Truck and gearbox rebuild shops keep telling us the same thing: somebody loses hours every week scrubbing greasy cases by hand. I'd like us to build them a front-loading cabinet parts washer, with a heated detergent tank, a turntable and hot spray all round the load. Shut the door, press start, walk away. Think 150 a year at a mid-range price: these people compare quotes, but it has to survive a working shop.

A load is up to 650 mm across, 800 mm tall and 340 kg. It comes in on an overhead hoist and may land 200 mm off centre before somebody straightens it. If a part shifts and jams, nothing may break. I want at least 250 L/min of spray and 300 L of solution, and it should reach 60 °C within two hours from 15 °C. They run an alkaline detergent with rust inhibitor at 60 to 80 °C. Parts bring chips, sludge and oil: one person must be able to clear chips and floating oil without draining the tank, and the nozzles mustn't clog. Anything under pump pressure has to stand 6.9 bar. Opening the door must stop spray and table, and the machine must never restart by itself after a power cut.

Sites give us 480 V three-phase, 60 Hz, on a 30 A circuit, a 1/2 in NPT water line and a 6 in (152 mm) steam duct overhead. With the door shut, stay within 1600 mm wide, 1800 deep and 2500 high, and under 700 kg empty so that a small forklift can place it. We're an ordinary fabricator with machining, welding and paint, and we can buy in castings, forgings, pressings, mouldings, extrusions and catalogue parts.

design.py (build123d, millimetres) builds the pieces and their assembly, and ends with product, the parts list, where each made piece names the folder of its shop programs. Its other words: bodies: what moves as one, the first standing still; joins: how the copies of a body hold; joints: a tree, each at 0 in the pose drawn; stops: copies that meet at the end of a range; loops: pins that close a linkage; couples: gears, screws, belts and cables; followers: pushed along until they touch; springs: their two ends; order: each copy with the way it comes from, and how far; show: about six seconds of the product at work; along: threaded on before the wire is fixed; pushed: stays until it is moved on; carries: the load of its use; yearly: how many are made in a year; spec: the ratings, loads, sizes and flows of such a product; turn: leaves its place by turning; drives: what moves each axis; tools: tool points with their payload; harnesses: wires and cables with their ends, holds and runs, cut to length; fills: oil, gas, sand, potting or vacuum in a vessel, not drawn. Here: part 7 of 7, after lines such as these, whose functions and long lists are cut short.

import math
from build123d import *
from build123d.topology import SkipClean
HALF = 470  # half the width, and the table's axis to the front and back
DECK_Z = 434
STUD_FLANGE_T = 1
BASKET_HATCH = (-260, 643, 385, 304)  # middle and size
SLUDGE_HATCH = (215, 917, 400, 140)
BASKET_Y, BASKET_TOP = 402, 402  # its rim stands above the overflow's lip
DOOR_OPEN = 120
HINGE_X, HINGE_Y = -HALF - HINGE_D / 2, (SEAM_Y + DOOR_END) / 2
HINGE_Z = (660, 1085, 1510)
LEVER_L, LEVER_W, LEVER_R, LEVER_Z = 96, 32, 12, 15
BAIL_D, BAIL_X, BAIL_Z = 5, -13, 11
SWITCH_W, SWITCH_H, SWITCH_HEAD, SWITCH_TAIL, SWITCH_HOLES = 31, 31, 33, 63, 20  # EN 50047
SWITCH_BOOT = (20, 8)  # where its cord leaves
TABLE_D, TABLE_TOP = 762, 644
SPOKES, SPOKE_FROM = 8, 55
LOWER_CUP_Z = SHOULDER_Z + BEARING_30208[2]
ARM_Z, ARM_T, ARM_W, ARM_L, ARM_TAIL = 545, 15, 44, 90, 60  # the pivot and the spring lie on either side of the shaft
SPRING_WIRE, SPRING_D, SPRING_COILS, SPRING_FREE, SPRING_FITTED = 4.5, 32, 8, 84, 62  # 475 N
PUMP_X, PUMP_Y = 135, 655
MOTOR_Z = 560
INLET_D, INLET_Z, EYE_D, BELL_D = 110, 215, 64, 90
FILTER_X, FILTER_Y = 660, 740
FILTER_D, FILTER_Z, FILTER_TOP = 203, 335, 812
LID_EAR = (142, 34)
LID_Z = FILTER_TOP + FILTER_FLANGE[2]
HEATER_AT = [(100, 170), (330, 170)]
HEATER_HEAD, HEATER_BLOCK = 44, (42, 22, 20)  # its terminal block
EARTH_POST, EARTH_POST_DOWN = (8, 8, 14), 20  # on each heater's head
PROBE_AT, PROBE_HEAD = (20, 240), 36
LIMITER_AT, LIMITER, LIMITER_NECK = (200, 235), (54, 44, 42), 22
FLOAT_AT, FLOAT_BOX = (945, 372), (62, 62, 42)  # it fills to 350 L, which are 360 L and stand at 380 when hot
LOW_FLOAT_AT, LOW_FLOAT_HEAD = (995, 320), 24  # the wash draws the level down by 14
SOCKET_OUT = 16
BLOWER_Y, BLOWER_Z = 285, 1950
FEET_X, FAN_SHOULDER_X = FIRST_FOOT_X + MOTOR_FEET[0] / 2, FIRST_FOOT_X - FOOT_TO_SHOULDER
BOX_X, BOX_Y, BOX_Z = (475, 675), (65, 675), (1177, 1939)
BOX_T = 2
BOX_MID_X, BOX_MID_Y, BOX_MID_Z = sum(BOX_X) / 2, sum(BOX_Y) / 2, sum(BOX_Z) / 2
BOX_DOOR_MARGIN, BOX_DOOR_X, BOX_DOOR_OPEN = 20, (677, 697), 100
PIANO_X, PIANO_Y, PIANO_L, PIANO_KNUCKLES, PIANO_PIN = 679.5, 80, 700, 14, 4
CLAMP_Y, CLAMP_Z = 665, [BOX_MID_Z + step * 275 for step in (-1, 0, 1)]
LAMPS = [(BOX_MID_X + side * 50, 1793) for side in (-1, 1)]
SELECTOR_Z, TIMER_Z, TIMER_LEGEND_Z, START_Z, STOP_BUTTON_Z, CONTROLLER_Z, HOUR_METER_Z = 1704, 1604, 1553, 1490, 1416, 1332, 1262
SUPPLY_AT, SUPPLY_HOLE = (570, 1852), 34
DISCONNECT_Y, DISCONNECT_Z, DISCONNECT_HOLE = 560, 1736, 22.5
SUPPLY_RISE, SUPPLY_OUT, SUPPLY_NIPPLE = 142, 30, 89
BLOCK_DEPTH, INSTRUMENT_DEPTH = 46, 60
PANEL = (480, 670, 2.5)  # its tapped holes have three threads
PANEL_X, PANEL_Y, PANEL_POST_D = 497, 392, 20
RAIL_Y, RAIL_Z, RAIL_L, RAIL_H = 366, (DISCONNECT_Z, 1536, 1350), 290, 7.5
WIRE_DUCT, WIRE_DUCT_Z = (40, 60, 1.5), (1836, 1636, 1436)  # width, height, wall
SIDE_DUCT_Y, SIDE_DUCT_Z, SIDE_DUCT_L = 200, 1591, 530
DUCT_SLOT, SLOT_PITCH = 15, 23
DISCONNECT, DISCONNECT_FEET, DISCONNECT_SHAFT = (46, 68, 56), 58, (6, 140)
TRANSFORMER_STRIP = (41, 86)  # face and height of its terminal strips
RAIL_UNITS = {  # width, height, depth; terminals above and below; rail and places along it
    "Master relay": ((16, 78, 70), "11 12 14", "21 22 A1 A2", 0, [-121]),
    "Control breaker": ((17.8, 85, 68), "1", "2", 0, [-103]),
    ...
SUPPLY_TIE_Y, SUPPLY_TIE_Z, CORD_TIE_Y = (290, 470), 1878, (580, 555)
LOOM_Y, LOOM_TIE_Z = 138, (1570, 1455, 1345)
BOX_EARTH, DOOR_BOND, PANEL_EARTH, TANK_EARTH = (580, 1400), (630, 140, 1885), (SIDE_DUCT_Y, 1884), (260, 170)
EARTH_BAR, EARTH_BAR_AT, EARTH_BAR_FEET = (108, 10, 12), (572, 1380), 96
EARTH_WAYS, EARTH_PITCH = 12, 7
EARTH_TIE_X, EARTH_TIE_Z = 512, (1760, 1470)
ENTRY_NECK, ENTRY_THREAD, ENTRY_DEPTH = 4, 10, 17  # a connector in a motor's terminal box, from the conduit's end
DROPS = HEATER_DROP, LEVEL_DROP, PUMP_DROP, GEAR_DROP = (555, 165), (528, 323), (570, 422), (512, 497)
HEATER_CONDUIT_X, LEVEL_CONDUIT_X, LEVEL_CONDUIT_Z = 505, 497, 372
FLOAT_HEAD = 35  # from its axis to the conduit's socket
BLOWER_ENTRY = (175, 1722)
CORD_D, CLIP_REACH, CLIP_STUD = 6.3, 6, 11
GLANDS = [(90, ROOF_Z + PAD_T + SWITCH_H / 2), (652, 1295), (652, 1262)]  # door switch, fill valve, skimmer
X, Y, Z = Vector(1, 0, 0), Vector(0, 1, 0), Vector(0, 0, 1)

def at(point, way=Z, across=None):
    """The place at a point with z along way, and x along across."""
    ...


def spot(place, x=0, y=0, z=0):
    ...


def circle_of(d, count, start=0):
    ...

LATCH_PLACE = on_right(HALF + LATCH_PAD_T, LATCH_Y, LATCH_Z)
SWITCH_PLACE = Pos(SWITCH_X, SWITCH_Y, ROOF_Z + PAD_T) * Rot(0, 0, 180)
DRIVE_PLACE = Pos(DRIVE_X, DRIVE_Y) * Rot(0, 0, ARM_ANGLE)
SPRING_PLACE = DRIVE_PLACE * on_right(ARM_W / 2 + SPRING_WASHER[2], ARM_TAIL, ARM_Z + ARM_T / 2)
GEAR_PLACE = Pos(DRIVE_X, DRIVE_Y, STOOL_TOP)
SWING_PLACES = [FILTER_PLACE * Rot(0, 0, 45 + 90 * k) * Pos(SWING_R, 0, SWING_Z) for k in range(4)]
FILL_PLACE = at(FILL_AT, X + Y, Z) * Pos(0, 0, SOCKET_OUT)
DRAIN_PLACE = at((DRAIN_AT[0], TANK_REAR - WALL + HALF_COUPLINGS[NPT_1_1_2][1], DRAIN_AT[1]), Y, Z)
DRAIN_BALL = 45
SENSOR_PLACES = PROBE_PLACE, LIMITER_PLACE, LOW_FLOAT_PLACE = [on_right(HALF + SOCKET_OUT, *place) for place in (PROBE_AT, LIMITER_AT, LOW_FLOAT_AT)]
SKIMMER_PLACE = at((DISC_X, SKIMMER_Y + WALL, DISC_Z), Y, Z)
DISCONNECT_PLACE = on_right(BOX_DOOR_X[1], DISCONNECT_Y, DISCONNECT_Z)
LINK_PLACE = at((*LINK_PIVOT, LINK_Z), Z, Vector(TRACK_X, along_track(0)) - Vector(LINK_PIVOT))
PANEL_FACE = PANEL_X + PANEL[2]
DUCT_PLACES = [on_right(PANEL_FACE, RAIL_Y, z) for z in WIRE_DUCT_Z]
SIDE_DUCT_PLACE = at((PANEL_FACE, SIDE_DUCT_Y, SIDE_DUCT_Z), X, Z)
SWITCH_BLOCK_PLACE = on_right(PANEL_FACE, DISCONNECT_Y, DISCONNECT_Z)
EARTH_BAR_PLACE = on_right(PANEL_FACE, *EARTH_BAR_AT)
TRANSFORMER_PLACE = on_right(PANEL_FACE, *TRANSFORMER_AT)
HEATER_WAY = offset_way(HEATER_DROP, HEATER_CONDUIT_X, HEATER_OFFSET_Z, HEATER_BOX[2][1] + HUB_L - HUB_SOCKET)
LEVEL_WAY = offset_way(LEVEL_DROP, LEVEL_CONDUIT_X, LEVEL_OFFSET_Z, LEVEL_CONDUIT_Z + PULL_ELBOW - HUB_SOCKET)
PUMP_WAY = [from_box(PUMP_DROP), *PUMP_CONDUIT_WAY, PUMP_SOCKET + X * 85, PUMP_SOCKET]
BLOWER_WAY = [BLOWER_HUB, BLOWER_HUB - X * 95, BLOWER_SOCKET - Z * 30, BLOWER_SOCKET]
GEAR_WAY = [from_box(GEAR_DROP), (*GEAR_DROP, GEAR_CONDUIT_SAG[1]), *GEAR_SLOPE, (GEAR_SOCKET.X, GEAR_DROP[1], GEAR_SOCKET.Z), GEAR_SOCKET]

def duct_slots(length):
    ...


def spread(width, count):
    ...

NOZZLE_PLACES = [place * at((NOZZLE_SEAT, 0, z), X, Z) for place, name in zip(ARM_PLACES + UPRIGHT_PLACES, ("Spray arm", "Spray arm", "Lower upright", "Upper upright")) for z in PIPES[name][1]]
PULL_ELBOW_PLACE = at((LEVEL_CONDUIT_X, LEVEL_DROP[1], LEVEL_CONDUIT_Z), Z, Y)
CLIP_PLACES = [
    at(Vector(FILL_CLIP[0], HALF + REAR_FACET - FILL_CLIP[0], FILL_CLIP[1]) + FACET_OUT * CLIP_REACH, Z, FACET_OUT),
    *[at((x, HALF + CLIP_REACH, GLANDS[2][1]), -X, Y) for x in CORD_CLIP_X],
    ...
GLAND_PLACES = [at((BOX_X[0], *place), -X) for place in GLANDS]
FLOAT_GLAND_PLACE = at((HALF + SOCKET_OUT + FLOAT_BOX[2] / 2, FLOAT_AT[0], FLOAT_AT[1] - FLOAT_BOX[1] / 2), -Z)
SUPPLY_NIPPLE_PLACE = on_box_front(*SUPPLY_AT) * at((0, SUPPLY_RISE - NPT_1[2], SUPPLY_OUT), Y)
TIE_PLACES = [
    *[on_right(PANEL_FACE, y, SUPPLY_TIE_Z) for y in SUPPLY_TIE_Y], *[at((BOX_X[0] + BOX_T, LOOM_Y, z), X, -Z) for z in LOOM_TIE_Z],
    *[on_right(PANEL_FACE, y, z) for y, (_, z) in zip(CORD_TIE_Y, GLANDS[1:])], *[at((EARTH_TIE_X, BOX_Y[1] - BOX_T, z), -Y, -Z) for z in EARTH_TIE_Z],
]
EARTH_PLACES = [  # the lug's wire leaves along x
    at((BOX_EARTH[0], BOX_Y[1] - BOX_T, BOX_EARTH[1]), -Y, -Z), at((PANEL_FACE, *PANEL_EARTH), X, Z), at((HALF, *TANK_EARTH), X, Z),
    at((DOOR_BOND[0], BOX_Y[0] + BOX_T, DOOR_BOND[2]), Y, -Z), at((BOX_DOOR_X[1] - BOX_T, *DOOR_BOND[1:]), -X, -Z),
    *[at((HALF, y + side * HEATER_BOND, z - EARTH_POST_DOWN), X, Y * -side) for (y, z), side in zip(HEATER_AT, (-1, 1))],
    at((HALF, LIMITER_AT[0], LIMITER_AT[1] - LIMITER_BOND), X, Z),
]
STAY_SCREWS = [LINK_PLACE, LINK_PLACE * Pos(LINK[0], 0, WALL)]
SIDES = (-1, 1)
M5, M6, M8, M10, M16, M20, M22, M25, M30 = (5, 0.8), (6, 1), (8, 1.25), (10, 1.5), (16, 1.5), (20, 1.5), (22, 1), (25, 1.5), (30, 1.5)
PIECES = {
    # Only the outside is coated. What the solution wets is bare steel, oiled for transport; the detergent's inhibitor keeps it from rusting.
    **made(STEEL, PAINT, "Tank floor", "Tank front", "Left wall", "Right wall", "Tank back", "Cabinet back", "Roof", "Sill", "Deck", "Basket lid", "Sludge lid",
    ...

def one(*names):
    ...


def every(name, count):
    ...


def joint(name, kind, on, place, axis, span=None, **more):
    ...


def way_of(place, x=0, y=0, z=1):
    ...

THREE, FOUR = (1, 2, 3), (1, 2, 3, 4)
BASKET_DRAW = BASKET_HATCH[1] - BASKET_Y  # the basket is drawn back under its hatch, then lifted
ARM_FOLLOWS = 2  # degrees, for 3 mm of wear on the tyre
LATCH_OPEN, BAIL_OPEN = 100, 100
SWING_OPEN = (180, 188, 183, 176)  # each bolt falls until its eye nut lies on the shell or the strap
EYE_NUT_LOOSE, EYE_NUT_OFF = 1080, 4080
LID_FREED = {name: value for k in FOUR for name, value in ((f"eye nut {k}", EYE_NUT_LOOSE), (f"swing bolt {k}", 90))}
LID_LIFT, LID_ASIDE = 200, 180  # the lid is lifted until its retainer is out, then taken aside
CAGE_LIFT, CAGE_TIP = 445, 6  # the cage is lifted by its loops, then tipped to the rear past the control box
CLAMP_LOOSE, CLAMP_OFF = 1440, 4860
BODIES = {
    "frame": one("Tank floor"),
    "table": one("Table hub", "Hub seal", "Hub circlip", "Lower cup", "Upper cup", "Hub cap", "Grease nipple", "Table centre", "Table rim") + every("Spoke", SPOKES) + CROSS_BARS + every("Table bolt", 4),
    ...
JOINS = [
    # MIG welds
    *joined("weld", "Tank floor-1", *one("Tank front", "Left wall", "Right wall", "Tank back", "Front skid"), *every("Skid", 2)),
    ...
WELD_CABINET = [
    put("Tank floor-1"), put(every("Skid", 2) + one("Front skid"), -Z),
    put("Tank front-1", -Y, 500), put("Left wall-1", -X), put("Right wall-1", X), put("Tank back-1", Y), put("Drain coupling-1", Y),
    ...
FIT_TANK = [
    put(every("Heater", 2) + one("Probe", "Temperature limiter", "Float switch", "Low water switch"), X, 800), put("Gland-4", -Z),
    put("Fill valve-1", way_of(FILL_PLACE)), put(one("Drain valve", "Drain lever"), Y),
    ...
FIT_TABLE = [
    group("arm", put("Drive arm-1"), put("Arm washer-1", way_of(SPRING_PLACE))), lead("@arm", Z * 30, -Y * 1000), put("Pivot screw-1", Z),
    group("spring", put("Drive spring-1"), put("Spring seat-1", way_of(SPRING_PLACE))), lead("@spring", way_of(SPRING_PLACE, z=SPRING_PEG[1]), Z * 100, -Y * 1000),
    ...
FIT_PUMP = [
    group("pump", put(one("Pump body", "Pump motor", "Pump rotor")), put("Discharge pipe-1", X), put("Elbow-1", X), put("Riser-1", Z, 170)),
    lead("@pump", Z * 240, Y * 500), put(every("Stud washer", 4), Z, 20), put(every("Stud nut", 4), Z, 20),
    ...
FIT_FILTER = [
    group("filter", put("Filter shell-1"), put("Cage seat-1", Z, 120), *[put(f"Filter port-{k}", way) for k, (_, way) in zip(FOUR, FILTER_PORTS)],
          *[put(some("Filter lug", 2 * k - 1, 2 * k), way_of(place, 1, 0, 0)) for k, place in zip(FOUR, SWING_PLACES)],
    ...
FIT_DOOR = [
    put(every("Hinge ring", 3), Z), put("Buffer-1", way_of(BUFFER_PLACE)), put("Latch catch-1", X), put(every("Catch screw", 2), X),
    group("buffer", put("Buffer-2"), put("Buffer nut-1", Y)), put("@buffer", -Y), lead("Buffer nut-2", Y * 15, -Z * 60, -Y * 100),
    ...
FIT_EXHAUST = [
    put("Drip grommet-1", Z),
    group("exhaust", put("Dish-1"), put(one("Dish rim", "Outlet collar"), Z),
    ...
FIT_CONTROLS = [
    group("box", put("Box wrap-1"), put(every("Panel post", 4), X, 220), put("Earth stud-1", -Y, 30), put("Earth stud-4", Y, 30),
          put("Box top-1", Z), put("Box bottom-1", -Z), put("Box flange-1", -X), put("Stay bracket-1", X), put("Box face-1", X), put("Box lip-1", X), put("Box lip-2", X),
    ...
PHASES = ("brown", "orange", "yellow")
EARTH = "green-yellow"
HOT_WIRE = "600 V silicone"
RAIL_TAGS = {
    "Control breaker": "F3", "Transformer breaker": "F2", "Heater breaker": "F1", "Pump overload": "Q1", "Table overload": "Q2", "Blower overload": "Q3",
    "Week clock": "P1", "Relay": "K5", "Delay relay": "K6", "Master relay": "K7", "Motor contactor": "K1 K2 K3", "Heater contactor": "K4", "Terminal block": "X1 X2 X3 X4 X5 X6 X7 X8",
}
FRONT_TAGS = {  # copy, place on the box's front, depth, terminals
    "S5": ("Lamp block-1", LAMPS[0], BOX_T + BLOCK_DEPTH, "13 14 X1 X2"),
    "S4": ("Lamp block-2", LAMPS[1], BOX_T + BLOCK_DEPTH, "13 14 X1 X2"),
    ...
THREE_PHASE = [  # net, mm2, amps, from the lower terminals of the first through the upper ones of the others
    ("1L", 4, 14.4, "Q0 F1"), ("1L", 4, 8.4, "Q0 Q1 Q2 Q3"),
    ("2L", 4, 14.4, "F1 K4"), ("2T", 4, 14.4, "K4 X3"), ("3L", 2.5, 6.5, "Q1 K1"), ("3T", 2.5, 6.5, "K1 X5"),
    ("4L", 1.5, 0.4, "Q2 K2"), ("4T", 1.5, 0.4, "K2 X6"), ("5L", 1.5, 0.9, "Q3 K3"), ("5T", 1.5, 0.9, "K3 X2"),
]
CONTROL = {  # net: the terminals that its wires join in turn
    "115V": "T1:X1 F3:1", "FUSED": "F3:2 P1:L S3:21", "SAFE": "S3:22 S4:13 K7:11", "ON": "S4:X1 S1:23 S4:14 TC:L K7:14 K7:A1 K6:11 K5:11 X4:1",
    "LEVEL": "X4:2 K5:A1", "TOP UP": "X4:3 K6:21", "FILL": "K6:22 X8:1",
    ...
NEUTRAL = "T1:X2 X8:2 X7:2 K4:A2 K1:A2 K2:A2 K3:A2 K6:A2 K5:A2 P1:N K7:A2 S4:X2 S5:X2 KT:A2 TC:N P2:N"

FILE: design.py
EARTH_MM2 = {"X1:PE": 1.5, "X2:PE": 1.5, "X3:PE": 4, "X4:PE": 1.5, "X5:PE": 2.5, "X6:PE": 1.5, "X7:PE": 1.5, "X8:PE": 1.5, "PE": 6}  # in the order of the earth bar's ways
DUCT_X = PANEL_FACE + WIRE_DUCT[1] / 2
GLAND_GRIP = 17
TIE_H = 10  # of a bundle's middle over the face that its mount sticks to


def terminals(copy, place, names, width, by="ferrule"):
    """A row of terminals along the place's x; the wires leave along its z."""
    pins = {name: list(spot(place, x)) for name, x in zip(names.split(), spread(width, len(names.split())))}
    return {"on": copy, "by": by, "at": list(place.position), "out": list(way_of(place)), "pins": pins}


def terminal_box(copy, way, depth=ENTRY_DEPTH, names="1 2 3 PE"):
    """The wires go on from the conduit's end to the unit's screw terminals."""
    place = at(way[-1], Vector(way[-2]) - Vector(way[-1])) * Pos(0, 0, -depth)
    return {**terminals(copy, place, "", 0, "screw"), "pins": {name: list(spot(place, *pin)) for name, pin in zip(names.split(), circle_of(6, len(names.split())))}}


def own_lead(copy, place):
    """The unit comes with its cord, which leaves along the place's z."""
    return {"on": copy, "by": "lead", "at": list(place.position), "out": list(way_of(place))}


def rail_terminals(tag, side):
    """The upper (1) or lower (-1) terminals of a unit on the rails."""
    name = next(name for name, tags in RAIL_TAGS.items() if tag in tags.split())
    ((width, height, _), above, below, rail, places), k = RAIL_UNITS[name], RAIL_TAGS[name].split().index(tag)
    return terminals(f"{name}-{k + 1}", at((DUCT_X, RAIL_Y + places[k], RAIL_Z[rail] + side * height / 2), Z * side, Y), above if side > 0 else below, width)


def disconnect_terminals(side, names):
    return terminals("Disconnect-1", at((DUCT_X, DISCONNECT_Y, DISCONNECT_Z + side * DISCONNECT[1] / 2), Z * side, Y), names, DISCONNECT[0])


def earth_lug(k, turn=0):
    place = EARTH_PLACES[k - 1] * Rot(0, 0, turn)
    return {"on": f"Earth stud-{k}", "by": "ring M6", "at": list(spot(place, z=STUD_FLANGE_T)), "out": list(way_of(place, 1, 0, 0)), "row": list(way_of(place))}


def earth_ways(first, last, side):
    """Some ways of the earth bar, entered from above (1) or below (-1)."""
    place = EARTH_BAR_PLACE * at((EARTH_PITCH * (first + last - EARTH_WAYS - 1) / 2, side * EARTH_BAR[1] / 2, EARTH_BAR[2] / 2), Y * side, X)
    return terminals("Earth bar-1", place, " ".join(map(str, range(first, last + 1))), EARTH_PITCH * (last - first + 1))


def breakout(point, along):
    return {"at": list(point), "along": list(along)}


def gripped(copy, place, z=0):
    return {"by": copy, **breakout(spot(place, z=z), way_of(place))}


def tied(k):
    return {"tie": f"Tie mount-{k}", **breakout(spot(TIE_PLACES[k - 1], z=TIE_H), way_of(TIE_PLACES[k - 1], 1, 0, 0))}


def run(*stops):
    """Ends and holds by name, each followed by the free length and the points to the next. A dressed run takes its length from its points."""
    steps = [stop if isinstance(stop, (str, int)) else list(stop) for stop in stops]
    return [step for stop, after in zip(steps, steps[1:] + [0]) for step in (stop, 0)[:1 + (isinstance(stop, str) and not isinstance(after, int))]]


def dressed(*stops, inside=None):
    return {"via": run(*stops), "dressed": True, **({"in": inside} if inside else {})}


def harness(name, ends, holds, runs, wires=(), cables=(), after="Panel screw-1"):
    return {"name": name, "after": after, "ends": ends, "holds": holds, "runs": runs, "wires": list(wires), "cables": list(cables)}


def power_wires(net, first, second, mm2, amps, kind="600 V"):
    return [[f"{net}{k}", f"{first}.{k}", f"{second}.{k}", f"{mm2} mm2 {kind} {colour}", amps] for k, colour in zip(THREE, PHASES)]


def earth_wire(first, second, mm2):
    return ["PE", first, second, f"{mm2} mm2 {EARTH}"]


def cord(first, second, live, back, amps):
    return {"kind": "3x1 cable", "d": CORD_D, "from": first, "to": second, "cores": [[live, "1", "1", "black", amps], [back, "2", "2", "white", amps], ["PE", "PE", "PE", EARTH, 0]]}


def through_duct(duct, place, length, leaves, fed=True):
    """The breakouts along a duct, and a run from them to each leaf through the nearest slot or open end; a cross duct is fed at its near end."""
    slots, middle = duct_slots(length), WIRE_DUCT[1] / 2
    local = {name: Plane(place).to_local_coords(Vector(leaf["at"])) for name, leaf in leaves.items()}
    nearest = {name: min(slots, key=lambda x: abs(x - point.X + SLOT_PITCH * ("along" in leaves[name]))) for name, point in local.items()}
    names = {x: f"{duct.replace('-', ' ')} slot {slots.index(x) + 1}" for x in sorted(nearest.values())[not fed:-1]}
    runs = [dressed(names[a], names[b], inside=duct) for a, b in zip(names, list(names)[1:])]
    for name, (x, y, _) in local.items():
        if abs(x) > length / 2:
            way = [(math.copysign(length / 2 + 8, x), 0), (x, 0)][:1 + bool(round(y))]
        elif "along" in leaves[name]:
            way = [(x, 0)]
        else:
            way = [(nearest[name], 0), (nearest[name], math.copysign(WIRE_DUCT[0] / 2 + 8, y))]
        runs.append(dressed(names[min(names, key=lambda slot: abs(slot - nearest[name]))], *[spot(place, *point, middle) for point in way], name))
    return {name: breakout(spot(place, x - SLOT_PITCH / 2, 0, middle), way_of(place, 1, 0, 0)) for x, name in names.items()}, runs


def panel_harness():
    ends = {f"{tag} {name}": rail_terminals(tag, side) for tag in " ".join(RAIL_TAGS.values()).split() for name, side in (("top", 1), ("foot", -1)) if side > 0 or tag[0] != "X"}
    ends |= {"Q0 foot": disconnect_terminals(-1, "2 4 6"), "bar": earth_ways(1, 10, 1)}
    for name, side, names in (("T1 top", 1, "H1 H2"), ("T1 foot", -1, "X1 X2")):
        ends[name] = terminals("Transformer-1", TRANSFORMER_PLACE * at((0, side * TRANSFORMER_STRIP[0], TRANSFORMER_STRIP[1]), Y * side, X), names, 40)
    front = {tag: terminals(copy, at((x, BOX_Y[0] + depth, z), Y, X), names, 28) for tag, (copy, (x, z), depth, names) in FRONT_TAGS.items()} | {"PE": earth_lug(2, 180)}
    ducts = [through_duct(f"Wire duct-{k}", place, RAIL_L, {name: end for name, end in ends.items() if abs(end["at"][2] - z) < 90}) for k, place, z in zip(THREE, DUCT_PLACES, WIRE_DUCT_Z)]
    ducts.append(through_duct("Side duct-1", SIDE_DUCT_PLACE, SIDE_DUCT_L, front | dict(next(iter(holds.items())) for holds, _ in ducts), fed=False))
    pins = {f"{name.split()[0]}:{pin}": f"{name}.{pin}" for name, end in (ends | front).items() for pin in end.get("pins", ())} | {"PE": "PE.1"}

    def chain(net, stops, wire, amps):
        return [[net, pins[a], pins[b], wire, amps] for a, b in zip(stops, stops[1:])]

    wires = []
    for net, mm2, amps, tags in THREE_PHASE:
        for k, colour in zip(THREE, PHASES):
            stops = [f"{tag}:{k if tag[0] == 'X' else 2 * k - (n > 0)}" for n, tag in enumerate(tags.split())]
            wires += chain(f"{net}{k}", stops, f"{mm2} mm2 600 V {colour}", amps)
    for k, colour in zip((1, 2), PHASES):
        wires += chain(f"1L{k}", [f"Q3:{2 * k - 1}", f"F2:{2 * k - 1}"], f"4 mm2 600 V {colour}", 0.6) + chain(f"6L{k}", [f"F2:{2 * k}", f"T1:H{k}"], f"1.5 mm2 600 V {colour}", 0.6)
    for net, stops in CONTROL.items():
        wires += chain(net, stops.split(), "0.75 mm2 red", 1)
    wires += chain("N", NEUTRAL.split(), "0.75 mm2 white", 1) + chain("N>PE", ["T1:X2", "bar:10"], f"1.5 mm2 {EARTH}", 0)
    wires += [earth_wire(f"bar.{way}", pins[stop], mm2) for way, (stop, mm2) in enumerate(EARTH_MM2.items(), 1)]
    return harness("Panel", ends | front, {name: hold for holds, _ in ducts for name, hold in holds.items()}, [run for _, runs in ducts for run in runs], wires)


def under(tag, z):
    return (DUCT_X, rail_terminals(tag, -1)["at"][1], z)


def into_conduit(tag, way):
    """From a terminal block through the box's floor and along a conduit."""
    return [under(tag, BOX_Z[0] + 70), (*tuple(way[0])[:2], BOX_Z[0] + 30), *way[1:-1]]


def motor_harness(name, tag, net, motor, way, mm2, amps):
    ends = {tag: rail_terminals(tag, -1), "motor": terminal_box(f"{motor} motor-1", way)}
    return harness(name, ends, {}, [dressed(tag, *into_conduit(tag, way), "motor", inside=f"{motor} conduit-1")],
                   [*power_wires(net, tag, "motor", mm2, amps), earth_wire(f"{tag}.PE", "motor.PE", mm2)])


def supply_harness():
    (x, z), stub, tie, wall = SUPPLY_AT, SUPPLY_NIPPLE_PLACE * Pos(0, 0, SUPPLY_NIPPLE - 5), PANEL_FACE + TIE_H, BOX_Y[1] - BOX_T - TIE_H
    ends = {"mains": {"by": "open", "at": list(stub.position), "out": list(-Z)}, "Q0": disconnect_terminals(1, "1 2 3"), "bar": earth_ways(12, 12, -1)}
    holds = {"entry": breakout((x, BOX_Y[0] + 25, z), Y), **{f"tie {k}": tied(k) for k in (1, 2, 8, 9)}}
    below = Vector(ends["bar"]["at"]) - Z * 40
    return harness("Supply", ends, holds, [
        dressed("mains", (x, stub.position.Y, z), "entry", inside="Supply body-1"),
        dressed("entry", (x, 130, z), (x, 165, SUPPLY_TIE_Z), (tie, 255, SUPPLY_TIE_Z), "tie 1") | {"cover": "spiral"},
        dressed("tie 1", "tie 2", (tie, 505, SUPPLY_TIE_Z), (DUCT_X, DISCONNECT_Y, SUPPLY_TIE_Z), "Q0"),
        dressed("tie 2", (EARTH_TIE_X, wall, SUPPLY_TIE_Z), "tie 8", "tie 9", (EARTH_TIE_X, wall, below.Z), below, "bar"),
    ], [*power_wires("L", "mains", "Q0", 6, 23), earth_wire("mains.4", "bar.12", 6)])


def box_bond():
    ends = {"bar": earth_ways(11, 11, -1), "box": earth_lug(1)}
    below = Vector(ends["bar"]["at"]) - Z * 50
    return harness("Box bond", ends, {}, [dressed("bar", below, (BOX_EARTH[0], BOX_Y[1] - BOX_T - 5, below.Z), "box")], [earth_wire("bar.11", "box.1", 6)])


def heater_harness():
    x, y, head = HEATER_CONDUIT_X, HEATER_DROP[1], HALF + SOCKET_OUT + HEATER_HEAD + HEATER_BLOCK[2] / 2
    sensor, fork, limiter = at((BOX_MID_X, BOX_Y[0] + INSTRUMENT_DEPTH, CONTROLLER_Z - 12), Y, X), 300, Vector(head, *LIMITER_AT)
    ends = {
        "X3": rail_terminals("X3", -1), "TC": terminals("Temperature controller-1", sensor, "A B b", 21), "earth": earth_lug(3),
        "probe": own_lead("Probe-1", PROBE_PLACE * Pos(0, 0, PROBE_HEAD)),
        "limiter": terminals("Temperature limiter-1", at(limiter + Z * (LIMITER[1] / 2), Z, Y), "1 2 3", HEATER_BLOCK[0]),
    }
    holds = {"box": breakout((*HEATER_DROP, BOX_Z[0] + 25), Z), "tank": breakout((x, y, fork + 20), Z)}
    probe = {"kind": "3x0.25 screened cable, PTFE, 600 V", "from": "TC", "to": "probe", "cores": [[f"PT100 {pin}", pin, str(k), colour, 0.001] for k, pin, colour in zip(THREE, "ABb", ("white", "red", "red"))]}
    return harness("Heaters", ends, holds, [
        dressed("X3", under("X3", BOX_Z[0] + 60), (*HEATER_DROP, BOX_Z[0] + 50), "box"), run("TC", 145, (BOX_MID_X, HEATER_DROP[1], sensor.position.Z - 40), "box"),
        dressed("box", *HEATER_WAY[1:-1], "tank", inside="Heater conduit-1"),
        dressed("tank", (x, y, fork), (head, limiter.Y, fork - 5), "limiter"),
        dressed("tank", (x, y, fork), (HALF + 4, TANK_EARTH[0], fork - 20), "earth"),
        dressed("tank", (x, y, fork - 20), (head + 28, y - 60, fork - 25), (head + 28, *PROBE_AT), "probe"),
    ], [*power_wires("2T", "X3", "limiter", 4, 14.4, HOT_WIRE), ["PE", "X3.PE", "earth.1", f"4 mm2 silicone {EARTH}"]], [probe])


def heater_leads(k, way):
    """From one side of the limiter to a heater."""
    (y, z), head = HEATER_AT[k - 1], HALF + SOCKET_OUT + HEATER_HEAD + HEATER_BLOCK[2] / 2
    ends = {"limiter": terminals("Temperature limiter-1", at(Vector(head, *LIMITER_AT) + way * (LIMITER[0] / 2), way, Z), "1 2 3", HEATER_BLOCK[0]),
            "heater": terminals(f"Heater-{k}", at((head, y, z + HEATER_BLOCK[1] / 2), Z, Y), "1 2 3", HEATER_BLOCK[0])}
    return harness(f"Heater {k} leads", ends, {}, [dressed("limiter", (head, y, LIMITER_AT[1]), "heater")], power_wires("2H", "limiter", "heater", 4, 7.2, HOT_WIRE))


def unit_bond(name, copy, stud, terminal):
    """From the earth terminal of a unit in the heater box to its stud."""
    lug = earth_lug(stud)
    way = -Vector(lug["out"])
    corner = Vector(lug["at"]) - way * 45 + X * 2
    ends = {"unit": terminals(copy, at(terminal, way, X), "PE", EARTH_POST[0]), "tank": lug}
    return harness(f"{name} earth", ends, {}, [dressed("unit", (terminal[0], corner.Y, corner.Z), corner, "tank")], [["PE", "unit.PE", "tank.1", f"4 mm2 silicone {EARTH}"]])


def heater_bonds():
    head = HALF + SOCKET_OUT + HEATER_HEAD + HEATER_BLOCK[2] / 2
    return [*[unit_bond(f"Heater {k}", f"Heater-{k}", 5 + k, (head, y + side * EARTH_POST[0] / 2, z - EARTH_POST_DOWN)) for k, (y, z), side in zip((1, 2), HEATER_AT, SIDES)],
            unit_bond("Limiter", "Temperature limiter-1", 8, (head, LIMITER_AT[0], LIMITER_AT[1] - LIMITER[1] / 2))]


def level_harness():
    corner = PULL_ELBOW_PLACE.position
    way = [*LEVEL_WAY[:-1], corner, (corner.X, FLOAT_AT[0] - FLOAT_HEAD, corner.Z)]
    wires = [[net, f"X4.{k}", f"float.{k}", "1 mm2 red", 0.2] for k, net in zip(THREE, ("ON", "LEVEL", "TOP UP"))]
    return harness("Level", {"X4": rail_terminals("X4", -1), "float": terminal_box("Float switch-1", way, 0)}, {},
                   [dressed("X4", *into_conduit("X4", way), "float", inside="Level conduit-1")], [*wires, earth_wire("X4.PE", "float.PE", 1)])


def low_water_harness():
    ends = {"box": terminal_box("Float switch-1", [spot(FLOAT_GLAND_PLACE, z=1), FLOAT_GLAND_PLACE.position], names="1 2 PE"),
            "float": own_lead("Low water switch-1", LOW_FLOAT_PLACE * Pos(0, 0, LOW_FLOAT_HEAD))}
    return harness("Low water", ends, {"gland": gripped("Gland-4", FLOAT_GLAND_PLACE, GLAND_GRIP)}, [run("box", 32, "gland", 125, "float")],
                   cables=[cord("box", "float", "ON", "LEVEL", 0.2)])

def roof_harness():
    (y, z), wall, clear, low = GLANDS[0], BOX_X[0] + BOX_T + TIE_H, PANEL_FACE + 12, 1275
    outlet = SWITCH_PLACE * at((0, -SWITCH_TAIL - SWITCH_BOOT[1], SWITCH_H / 2), -Y)
    ends = {"X1": rail_terminals("X1", -1), "X2": rail_terminals("X2", -1), "blower": terminal_box("Blower motor-1", BLOWER_WAY), "door": own_lead("Door switch-1", outlet)}
    holds = {
        "gland": gripped("Gland-1", GLAND_PLACES[0], GLAND_GRIP),
        "top": breakout((wall, LOOM_Y, LOOM_TIE_Z[0] + 25), Z), "foot": breakout((clear, SIDE_DUCT_Y, low), Y), **{f"tie {k}": tied(k) for k in (3, 4, 5)},
    }
    return harness("Roof", ends, holds, [
        dressed("blower", *BLOWER_WAY[-2:0:-1], (wall + 4, *BLOWER_ENTRY), (wall, LOOM_Y, BLOWER_ENTRY[1] - 10), "top", inside="Blower conduit-1"),
        run("door", 80, "gland", 145, (clear, y + 25, z - 20), "top"),
        run("top", 25, "tie 3", 116, "tie 4", 111, "tie 5", 120, (clear, LOOM_Y + 10, low + 20), "foot", 78, "X1"),
        dressed("foot", under("X2", low), "X2"),
    ], [*power_wires("5T", "X2", "blower", 1.5, 0.9), earth_wire("X2.PE", "blower.PE", 1.5)], [cord("X1", "door", "WET", "SHUT", 1)], "Switch screw-1")


def cord_harness(name, tag, net, gland, clips, unit, place, lengths):
    """From its terminals by a tie, a gland and clips to the unit, with the free lengths between them."""
    ends = {tag: rail_terminals(tag, -1), "unit": own_lead(unit, place)}
    holds = {"tie": tied(gland + 4), "gland": gripped(f"Gland-{gland}", GLAND_PLACES[gland - 1], GLAND_GRIP)} | {f"clip {k}": gripped(f"Cord clip-{k}", CLIP_PLACES[k - 1]) for k in clips}
    steps = [step for stretch in zip(lengths, (*holds, "unit")) for step in stretch]
    steps.insert(steps.index("gland"), [PANEL_FACE + TIE_H, PANEL_Y + PANEL[0] / 2 + 5, GLANDS[gland - 1][1]])  # clear of the panel's edge
    return harness(name, ends, holds, [[tag, *steps]], cables=[cord(tag, "unit", net, "N", 0.3)])


HARNESSES = [
    supply_harness(), panel_harness(), heater_harness(), heater_leads(1, -Y), heater_leads(2, Y), *heater_bonds(),
    level_harness(), low_water_harness(), roof_harness(), box_bond(),
    motor_harness("Pump", "X5", "3T", "Pump", PUMP_WAY, 2.5, 6.5),
    motor_harness("Table", "X6", "4T", "Gear", GEAR_WAY, 1.5, 0.4),
    cord_harness("Skimmer", "X7", "SKIM", 3, range(2, len(CLIP_PLACES) + 1), "Skimmer motor-1", SKIMMER_PLACE * at((0, 34, 70), Y), (145, 145, 260, 131, 131, 130, 327, 327, 148, 148, 149, 148, 149)),
    cord_harness("Fill valve", "X8", "FILL", 2, [1], "Fill valve-1", FILL_PLACE * at((50, 0, 55), X), (120, 120, 340, 265)),
    harness("Door bond", {"box": earth_lug(4), "door": earth_lug(5)}, {}, [run("box", 175, (650, 125, 1830), "door")], [["PE", "box.1", "door.1", f"4 mm2 flex {EARTH}"]], after="@box door"),
]

product = {
    "name": "Cabinet spray parts washer",
    "yearly": 150,
    "pieces": PIECES,
    "bodies": BODIES,
    "joins": JOINS,
    "joints": [
        joint("table", "hinge", "frame", (0, 0, LOWER_CUP_Z), Z),
        joint("drive shaft", "hinge", "frame", GEAR_PLACE.position, Z),
        joint("drive arm", "hinge", "frame", spot(DRIVE_PLACE, 0, -ARM_L, ARM_Z + ARM_T / 2), Z, (0, ARM_FOLLOWS)),
        joint("pump", "hinge", "frame", (PUMP_X, PUMP_Y, MOTOR_Z), -Z),
        joint("blower", "hinge", "frame", (FAN_SHOULDER_X, BLOWER_Y, BLOWER_Z), X),
        joint("skimmer", "hinge", "frame", SKIMMER_PLACE.position, -Y),
        joint("door", "hinge", "frame", (HINGE_X, HINGE_Y, HINGE_Z[1]), -Z, (0, DOOR_OPEN), after={"latch": LATCH_OPEN}),
        joint("latch", "hinge", "door", spot(LATCH_PLACE, z=LEVER_Z), Z, (0, LATCH_OPEN), holds_by=one("Latch bail", "Latch catch")),
        joint("bail", "hinge", "latch", spot(LATCH_PLACE, BAIL_X, 0, BAIL_Z), -Z, (0, BAIL_OPEN)),
        joint("box door", "hinge", "frame", (PIANO_X, PIANO_Y, BOX_MID_Z), -Z, (0, BOX_DOOR_OPEN),
              after={name: value for k in THREE for name, value in ((f"clamp screw {k}", CLAMP_LOOSE), (f"clamp {k}", 90))}),
        joint("stay", "hinge", "frame", LINK_PLACE.position, -Z),
        *[joint(f"clamp {k}", "hinge", "frame", (BOX_DOOR_X[1], CLAMP_Y, z), X, after={f"clamp screw {k}": CLAMP_LOOSE}, holds_by=[f"Clamp screw-{k}", f"Door clamp-{k}"])
          for k, z in zip(THREE, CLAMP_Z)],
        *[joint(f"clamp screw {k}", "screw", "frame", (BOX_DOOR_X[1], CLAMP_Y, z), X, (0, CLAMP_OFF), pitch=M6[1], comes_out=True) for k, z in zip(THREE, CLAMP_Z)],
        joint("disconnect", "hinge", "box door", DISCONNECT_PLACE.position, X, (0, 90), holds_by=one("Disconnect plate", "Disconnect handle")),
        joint("disconnect shaft", "hinge", "frame", SWITCH_BLOCK_PLACE.position, X, (0, 90)),
        joint("selector", "hinge", "frame", (BOX_MID_X, BOX_Y[0], SELECTOR_Z), Y, (-45, 45), holds_by=one("Selector", "Selector knob")),
        joint("timer", "hinge", "frame", (BOX_MID_X, BOX_Y[0], TIMER_Z), Y, (-150, 150), holds_by=one("Timer", "Timer dial")),
        joint("start", "slide", "frame", (BOX_MID_X, BOX_Y[0], START_Z), Y, (0, 5)),
        joint("stop", "slide", "frame", (BOX_MID_X, BOX_Y[0], STOP_BUTTON_Z), Y, (0, 5)),
        *[joint(name, "slide", "frame", (x, BOX_Y[0], z), Y, (0, 5)) for name, (x, z) in zip(("jog", "reset"), LAMPS)],
        joint("drain", "hinge", "frame", spot(DRAIN_PLACE, z=DRAIN_BALL), Z, (0, 90), holds_by=one("Drain valve", "Drain lever")),
        joint("basket lid", "slide", "frame", (*BASKET_HATCH[:2], DECK_Z), Z, (0, 300), loose=True),
        joint("sludge lid", "slide", "frame", (*SLUDGE_HATCH[:2], DECK_Z), Z, (0, 150), loose=True),
        joint("basket", "slide", "frame", (BASKET_HATCH[0], BASKET_Y, BASKET_TOP), Y, (0, BASKET_DRAW), loose=True, after={"basket lid": 300}),
        *[joint(f"swing bolt {k}", "hinge", "frame", place.position, way_of(place, 0, 1, 0), (0, SWING_OPEN[k - 1]), after={f"eye nut {k}": EYE_NUT_LOOSE}, holds_by="hand")
          for k, place in zip(FOUR, SWING_PLACES)],
        *[joint(f"eye nut {k}", "screw", f"swing bolt {k}", place.position, Z, (0, EYE_NUT_OFF), pitch=M10[1], comes_out=True) for k, place in zip(FOUR, SWING_PLACES)],
        joint("filter lid", "turn-slide", "frame", (FILTER_X + LID_EAR[0], FILTER_Y, LID_Z), Z, range={"slide": [0, LID_LIFT], "turn": [0, LID_ASIDE]}, loose=True,
              after={**LID_FREED, "filter lid.slide": LID_LIFT}),  # it has no pivot: it is lifted off by hand and laid aside
        joint("filter cage", "turn-slide", "frame", (FILTER_X, FILTER_Y, FILTER_Z), Z, about=list(-X), range={"slide": [0, CAGE_LIFT], "turn": [0, CAGE_TIP]}, loose=True,
              after={**LID_FREED, "filter lid.slide": LID_LIFT, "filter lid.turn": LID_ASIDE, "filter cage.slide": CAGE_LIFT}),
    ],
    "stops": [
        {"joint": "door", "at": DOOR_OPEN, "between": one("Door shell", "Buffer")},
        {"joint": "box door", "at": BOX_DOOR_OPEN, "between": ["Stay track-1", "Stay screw-2"]},
    ],
    "loops": [{"between": ["box door", "stay"], "type": "slot", "at": list(STAY_SCREWS[1].position), "axis": list(Z), "along": list(Y)}],
    "couples": [{"follows": "drive shaft", "drive": "table", "between": one("Drive tyre", "Table rim"), "friction": True}],  # it is the tyre that drives the rim
    "followers": [
        {"joint": "bail", "between": one("Latch bail", "Latch catch", "Catch pad", "Right wall", "Door shell") + every("Catch screw", 2), "toward": -1},
        {"joint": "drive arm", "between": one("Foot outer ring", "Foot inner ring"), "toward": 1},  # the long shaft gives with it
        {"joint": "disconnect shaft", "between": one("Disconnect shaft", "Disconnect handle"), "pushed": True},  # the handle's square socket turns it
    ],
    "springs": [{"copy": "Drive spring-1", "from": ["drive arm", list(SPRING_PLACE.position)], "to": ["frame", list(spot(SPRING_PLACE, z=SPRING_FITTED))]}],
    "drives": [
        {"joint": "table", "by": one("Gear motor", "Gear motor shaft"), "rated": 60, "peak": 75, "speed": 9, "brake": False},  # the tyre slips above this
        {"joint": "pump", "by": one("Pump motor", "Pump rotor"), "rated": 10, "peak": 25, "speed": 21000, "brake": False},
        {"joint": "blower", "by": one("Blower motor", "Blower motor shaft"), "rated": 1, "peak": 2.5, "speed": 20700, "brake": False},
        {"joint": "skimmer", "by": one("Skimmer motor", "Skimmer motor shaft"), "rated": 3, "peak": 5, "speed": 42, "brake": False},
    ],
    "tools": [{"on": "Table centre-1", "at": [0, 0, TABLE_TOP], "payload_kg": 340}],
    "carries": [{"on": every("Spoke", SPOKES), "newtons": 3340}],
    "fills": [{"in": "Tank floor-1", "of": "water", "litres": 360}],
    "order": WELD_CABINET + FIT_TANK + FIT_TABLE + FIT_PUMP + FIT_EXHAUST + FIT_CONTROLS + FIT_FILTER + FIT_DOOR,
    "harnesses": HARNESSES,
    "show": [
        {"move": {"reset": 5}, "seconds": 0.2},
        {"move": {"reset": 0, "jog": 5}, "seconds": 0.2},
        {"move": {"table": 180, "skimmer": 360}, "seconds": 1.3, "steady": True},
        {"move": {"latch": LATCH_OPEN, "jog": 0}, "seconds": 0.5},
        {"move": {"door": 110}, "seconds": 1.2},
        {"move": {"door": 0}, "seconds": 1},
        {"move": {"latch": 0, "timer": 90}, "seconds": 0.5},
        {"move": {"start": 5}, "seconds": 0.2},
        {"move": {"start": 0, "table": 360, "pump": 1440}, "seconds": 1.3, "steady": True},
        {"move": {"blower": 720}, "seconds": 0.7, "steady": True},
    ],
    "spec": {
        "grams": 900000,
        "size": [1450, 1620, 2210],  # over the oil pail, the filter and the drain valve
        "volts": 480,
        "watts": 17000,
        "hot": {heater: 120 for heater in every("Heater", 2)},
        "flows": [
            {"of": "water", "bar": 4.1, "in": [PUMP_X, PUMP_Y, INLET_Z + 10], "out": list(NOZZLE_PLACES[-1].position), "bore": 3.6},
            {"of": "water", "bar": 0.03, "in": list(DRAIN_PLACE.position), "out": list(spot(DRAIN_PLACE, z=2 * DRAIN_BALL)), "open": {"drain": 90}, "shut": {"drain": 0}, "bore": 36},
        ],
        "loads": [{"in": "Filter shell-1", "bar": 6.9}],
        "work": [{"drive": "drive shaft", "by": "motor", "out": "table", "travel": 75, "newtons": 60000, "rated": 140000}],
        "mates": [
            ["Stool flange-1", "IEC 71 B5 bell"], ["Fill valve-1", "1/2 NPT"], ["Drain valve-1", "1-1/2 NPT"], ["Overflow coupling-1", "1 NPT"],
        ],
    },
}
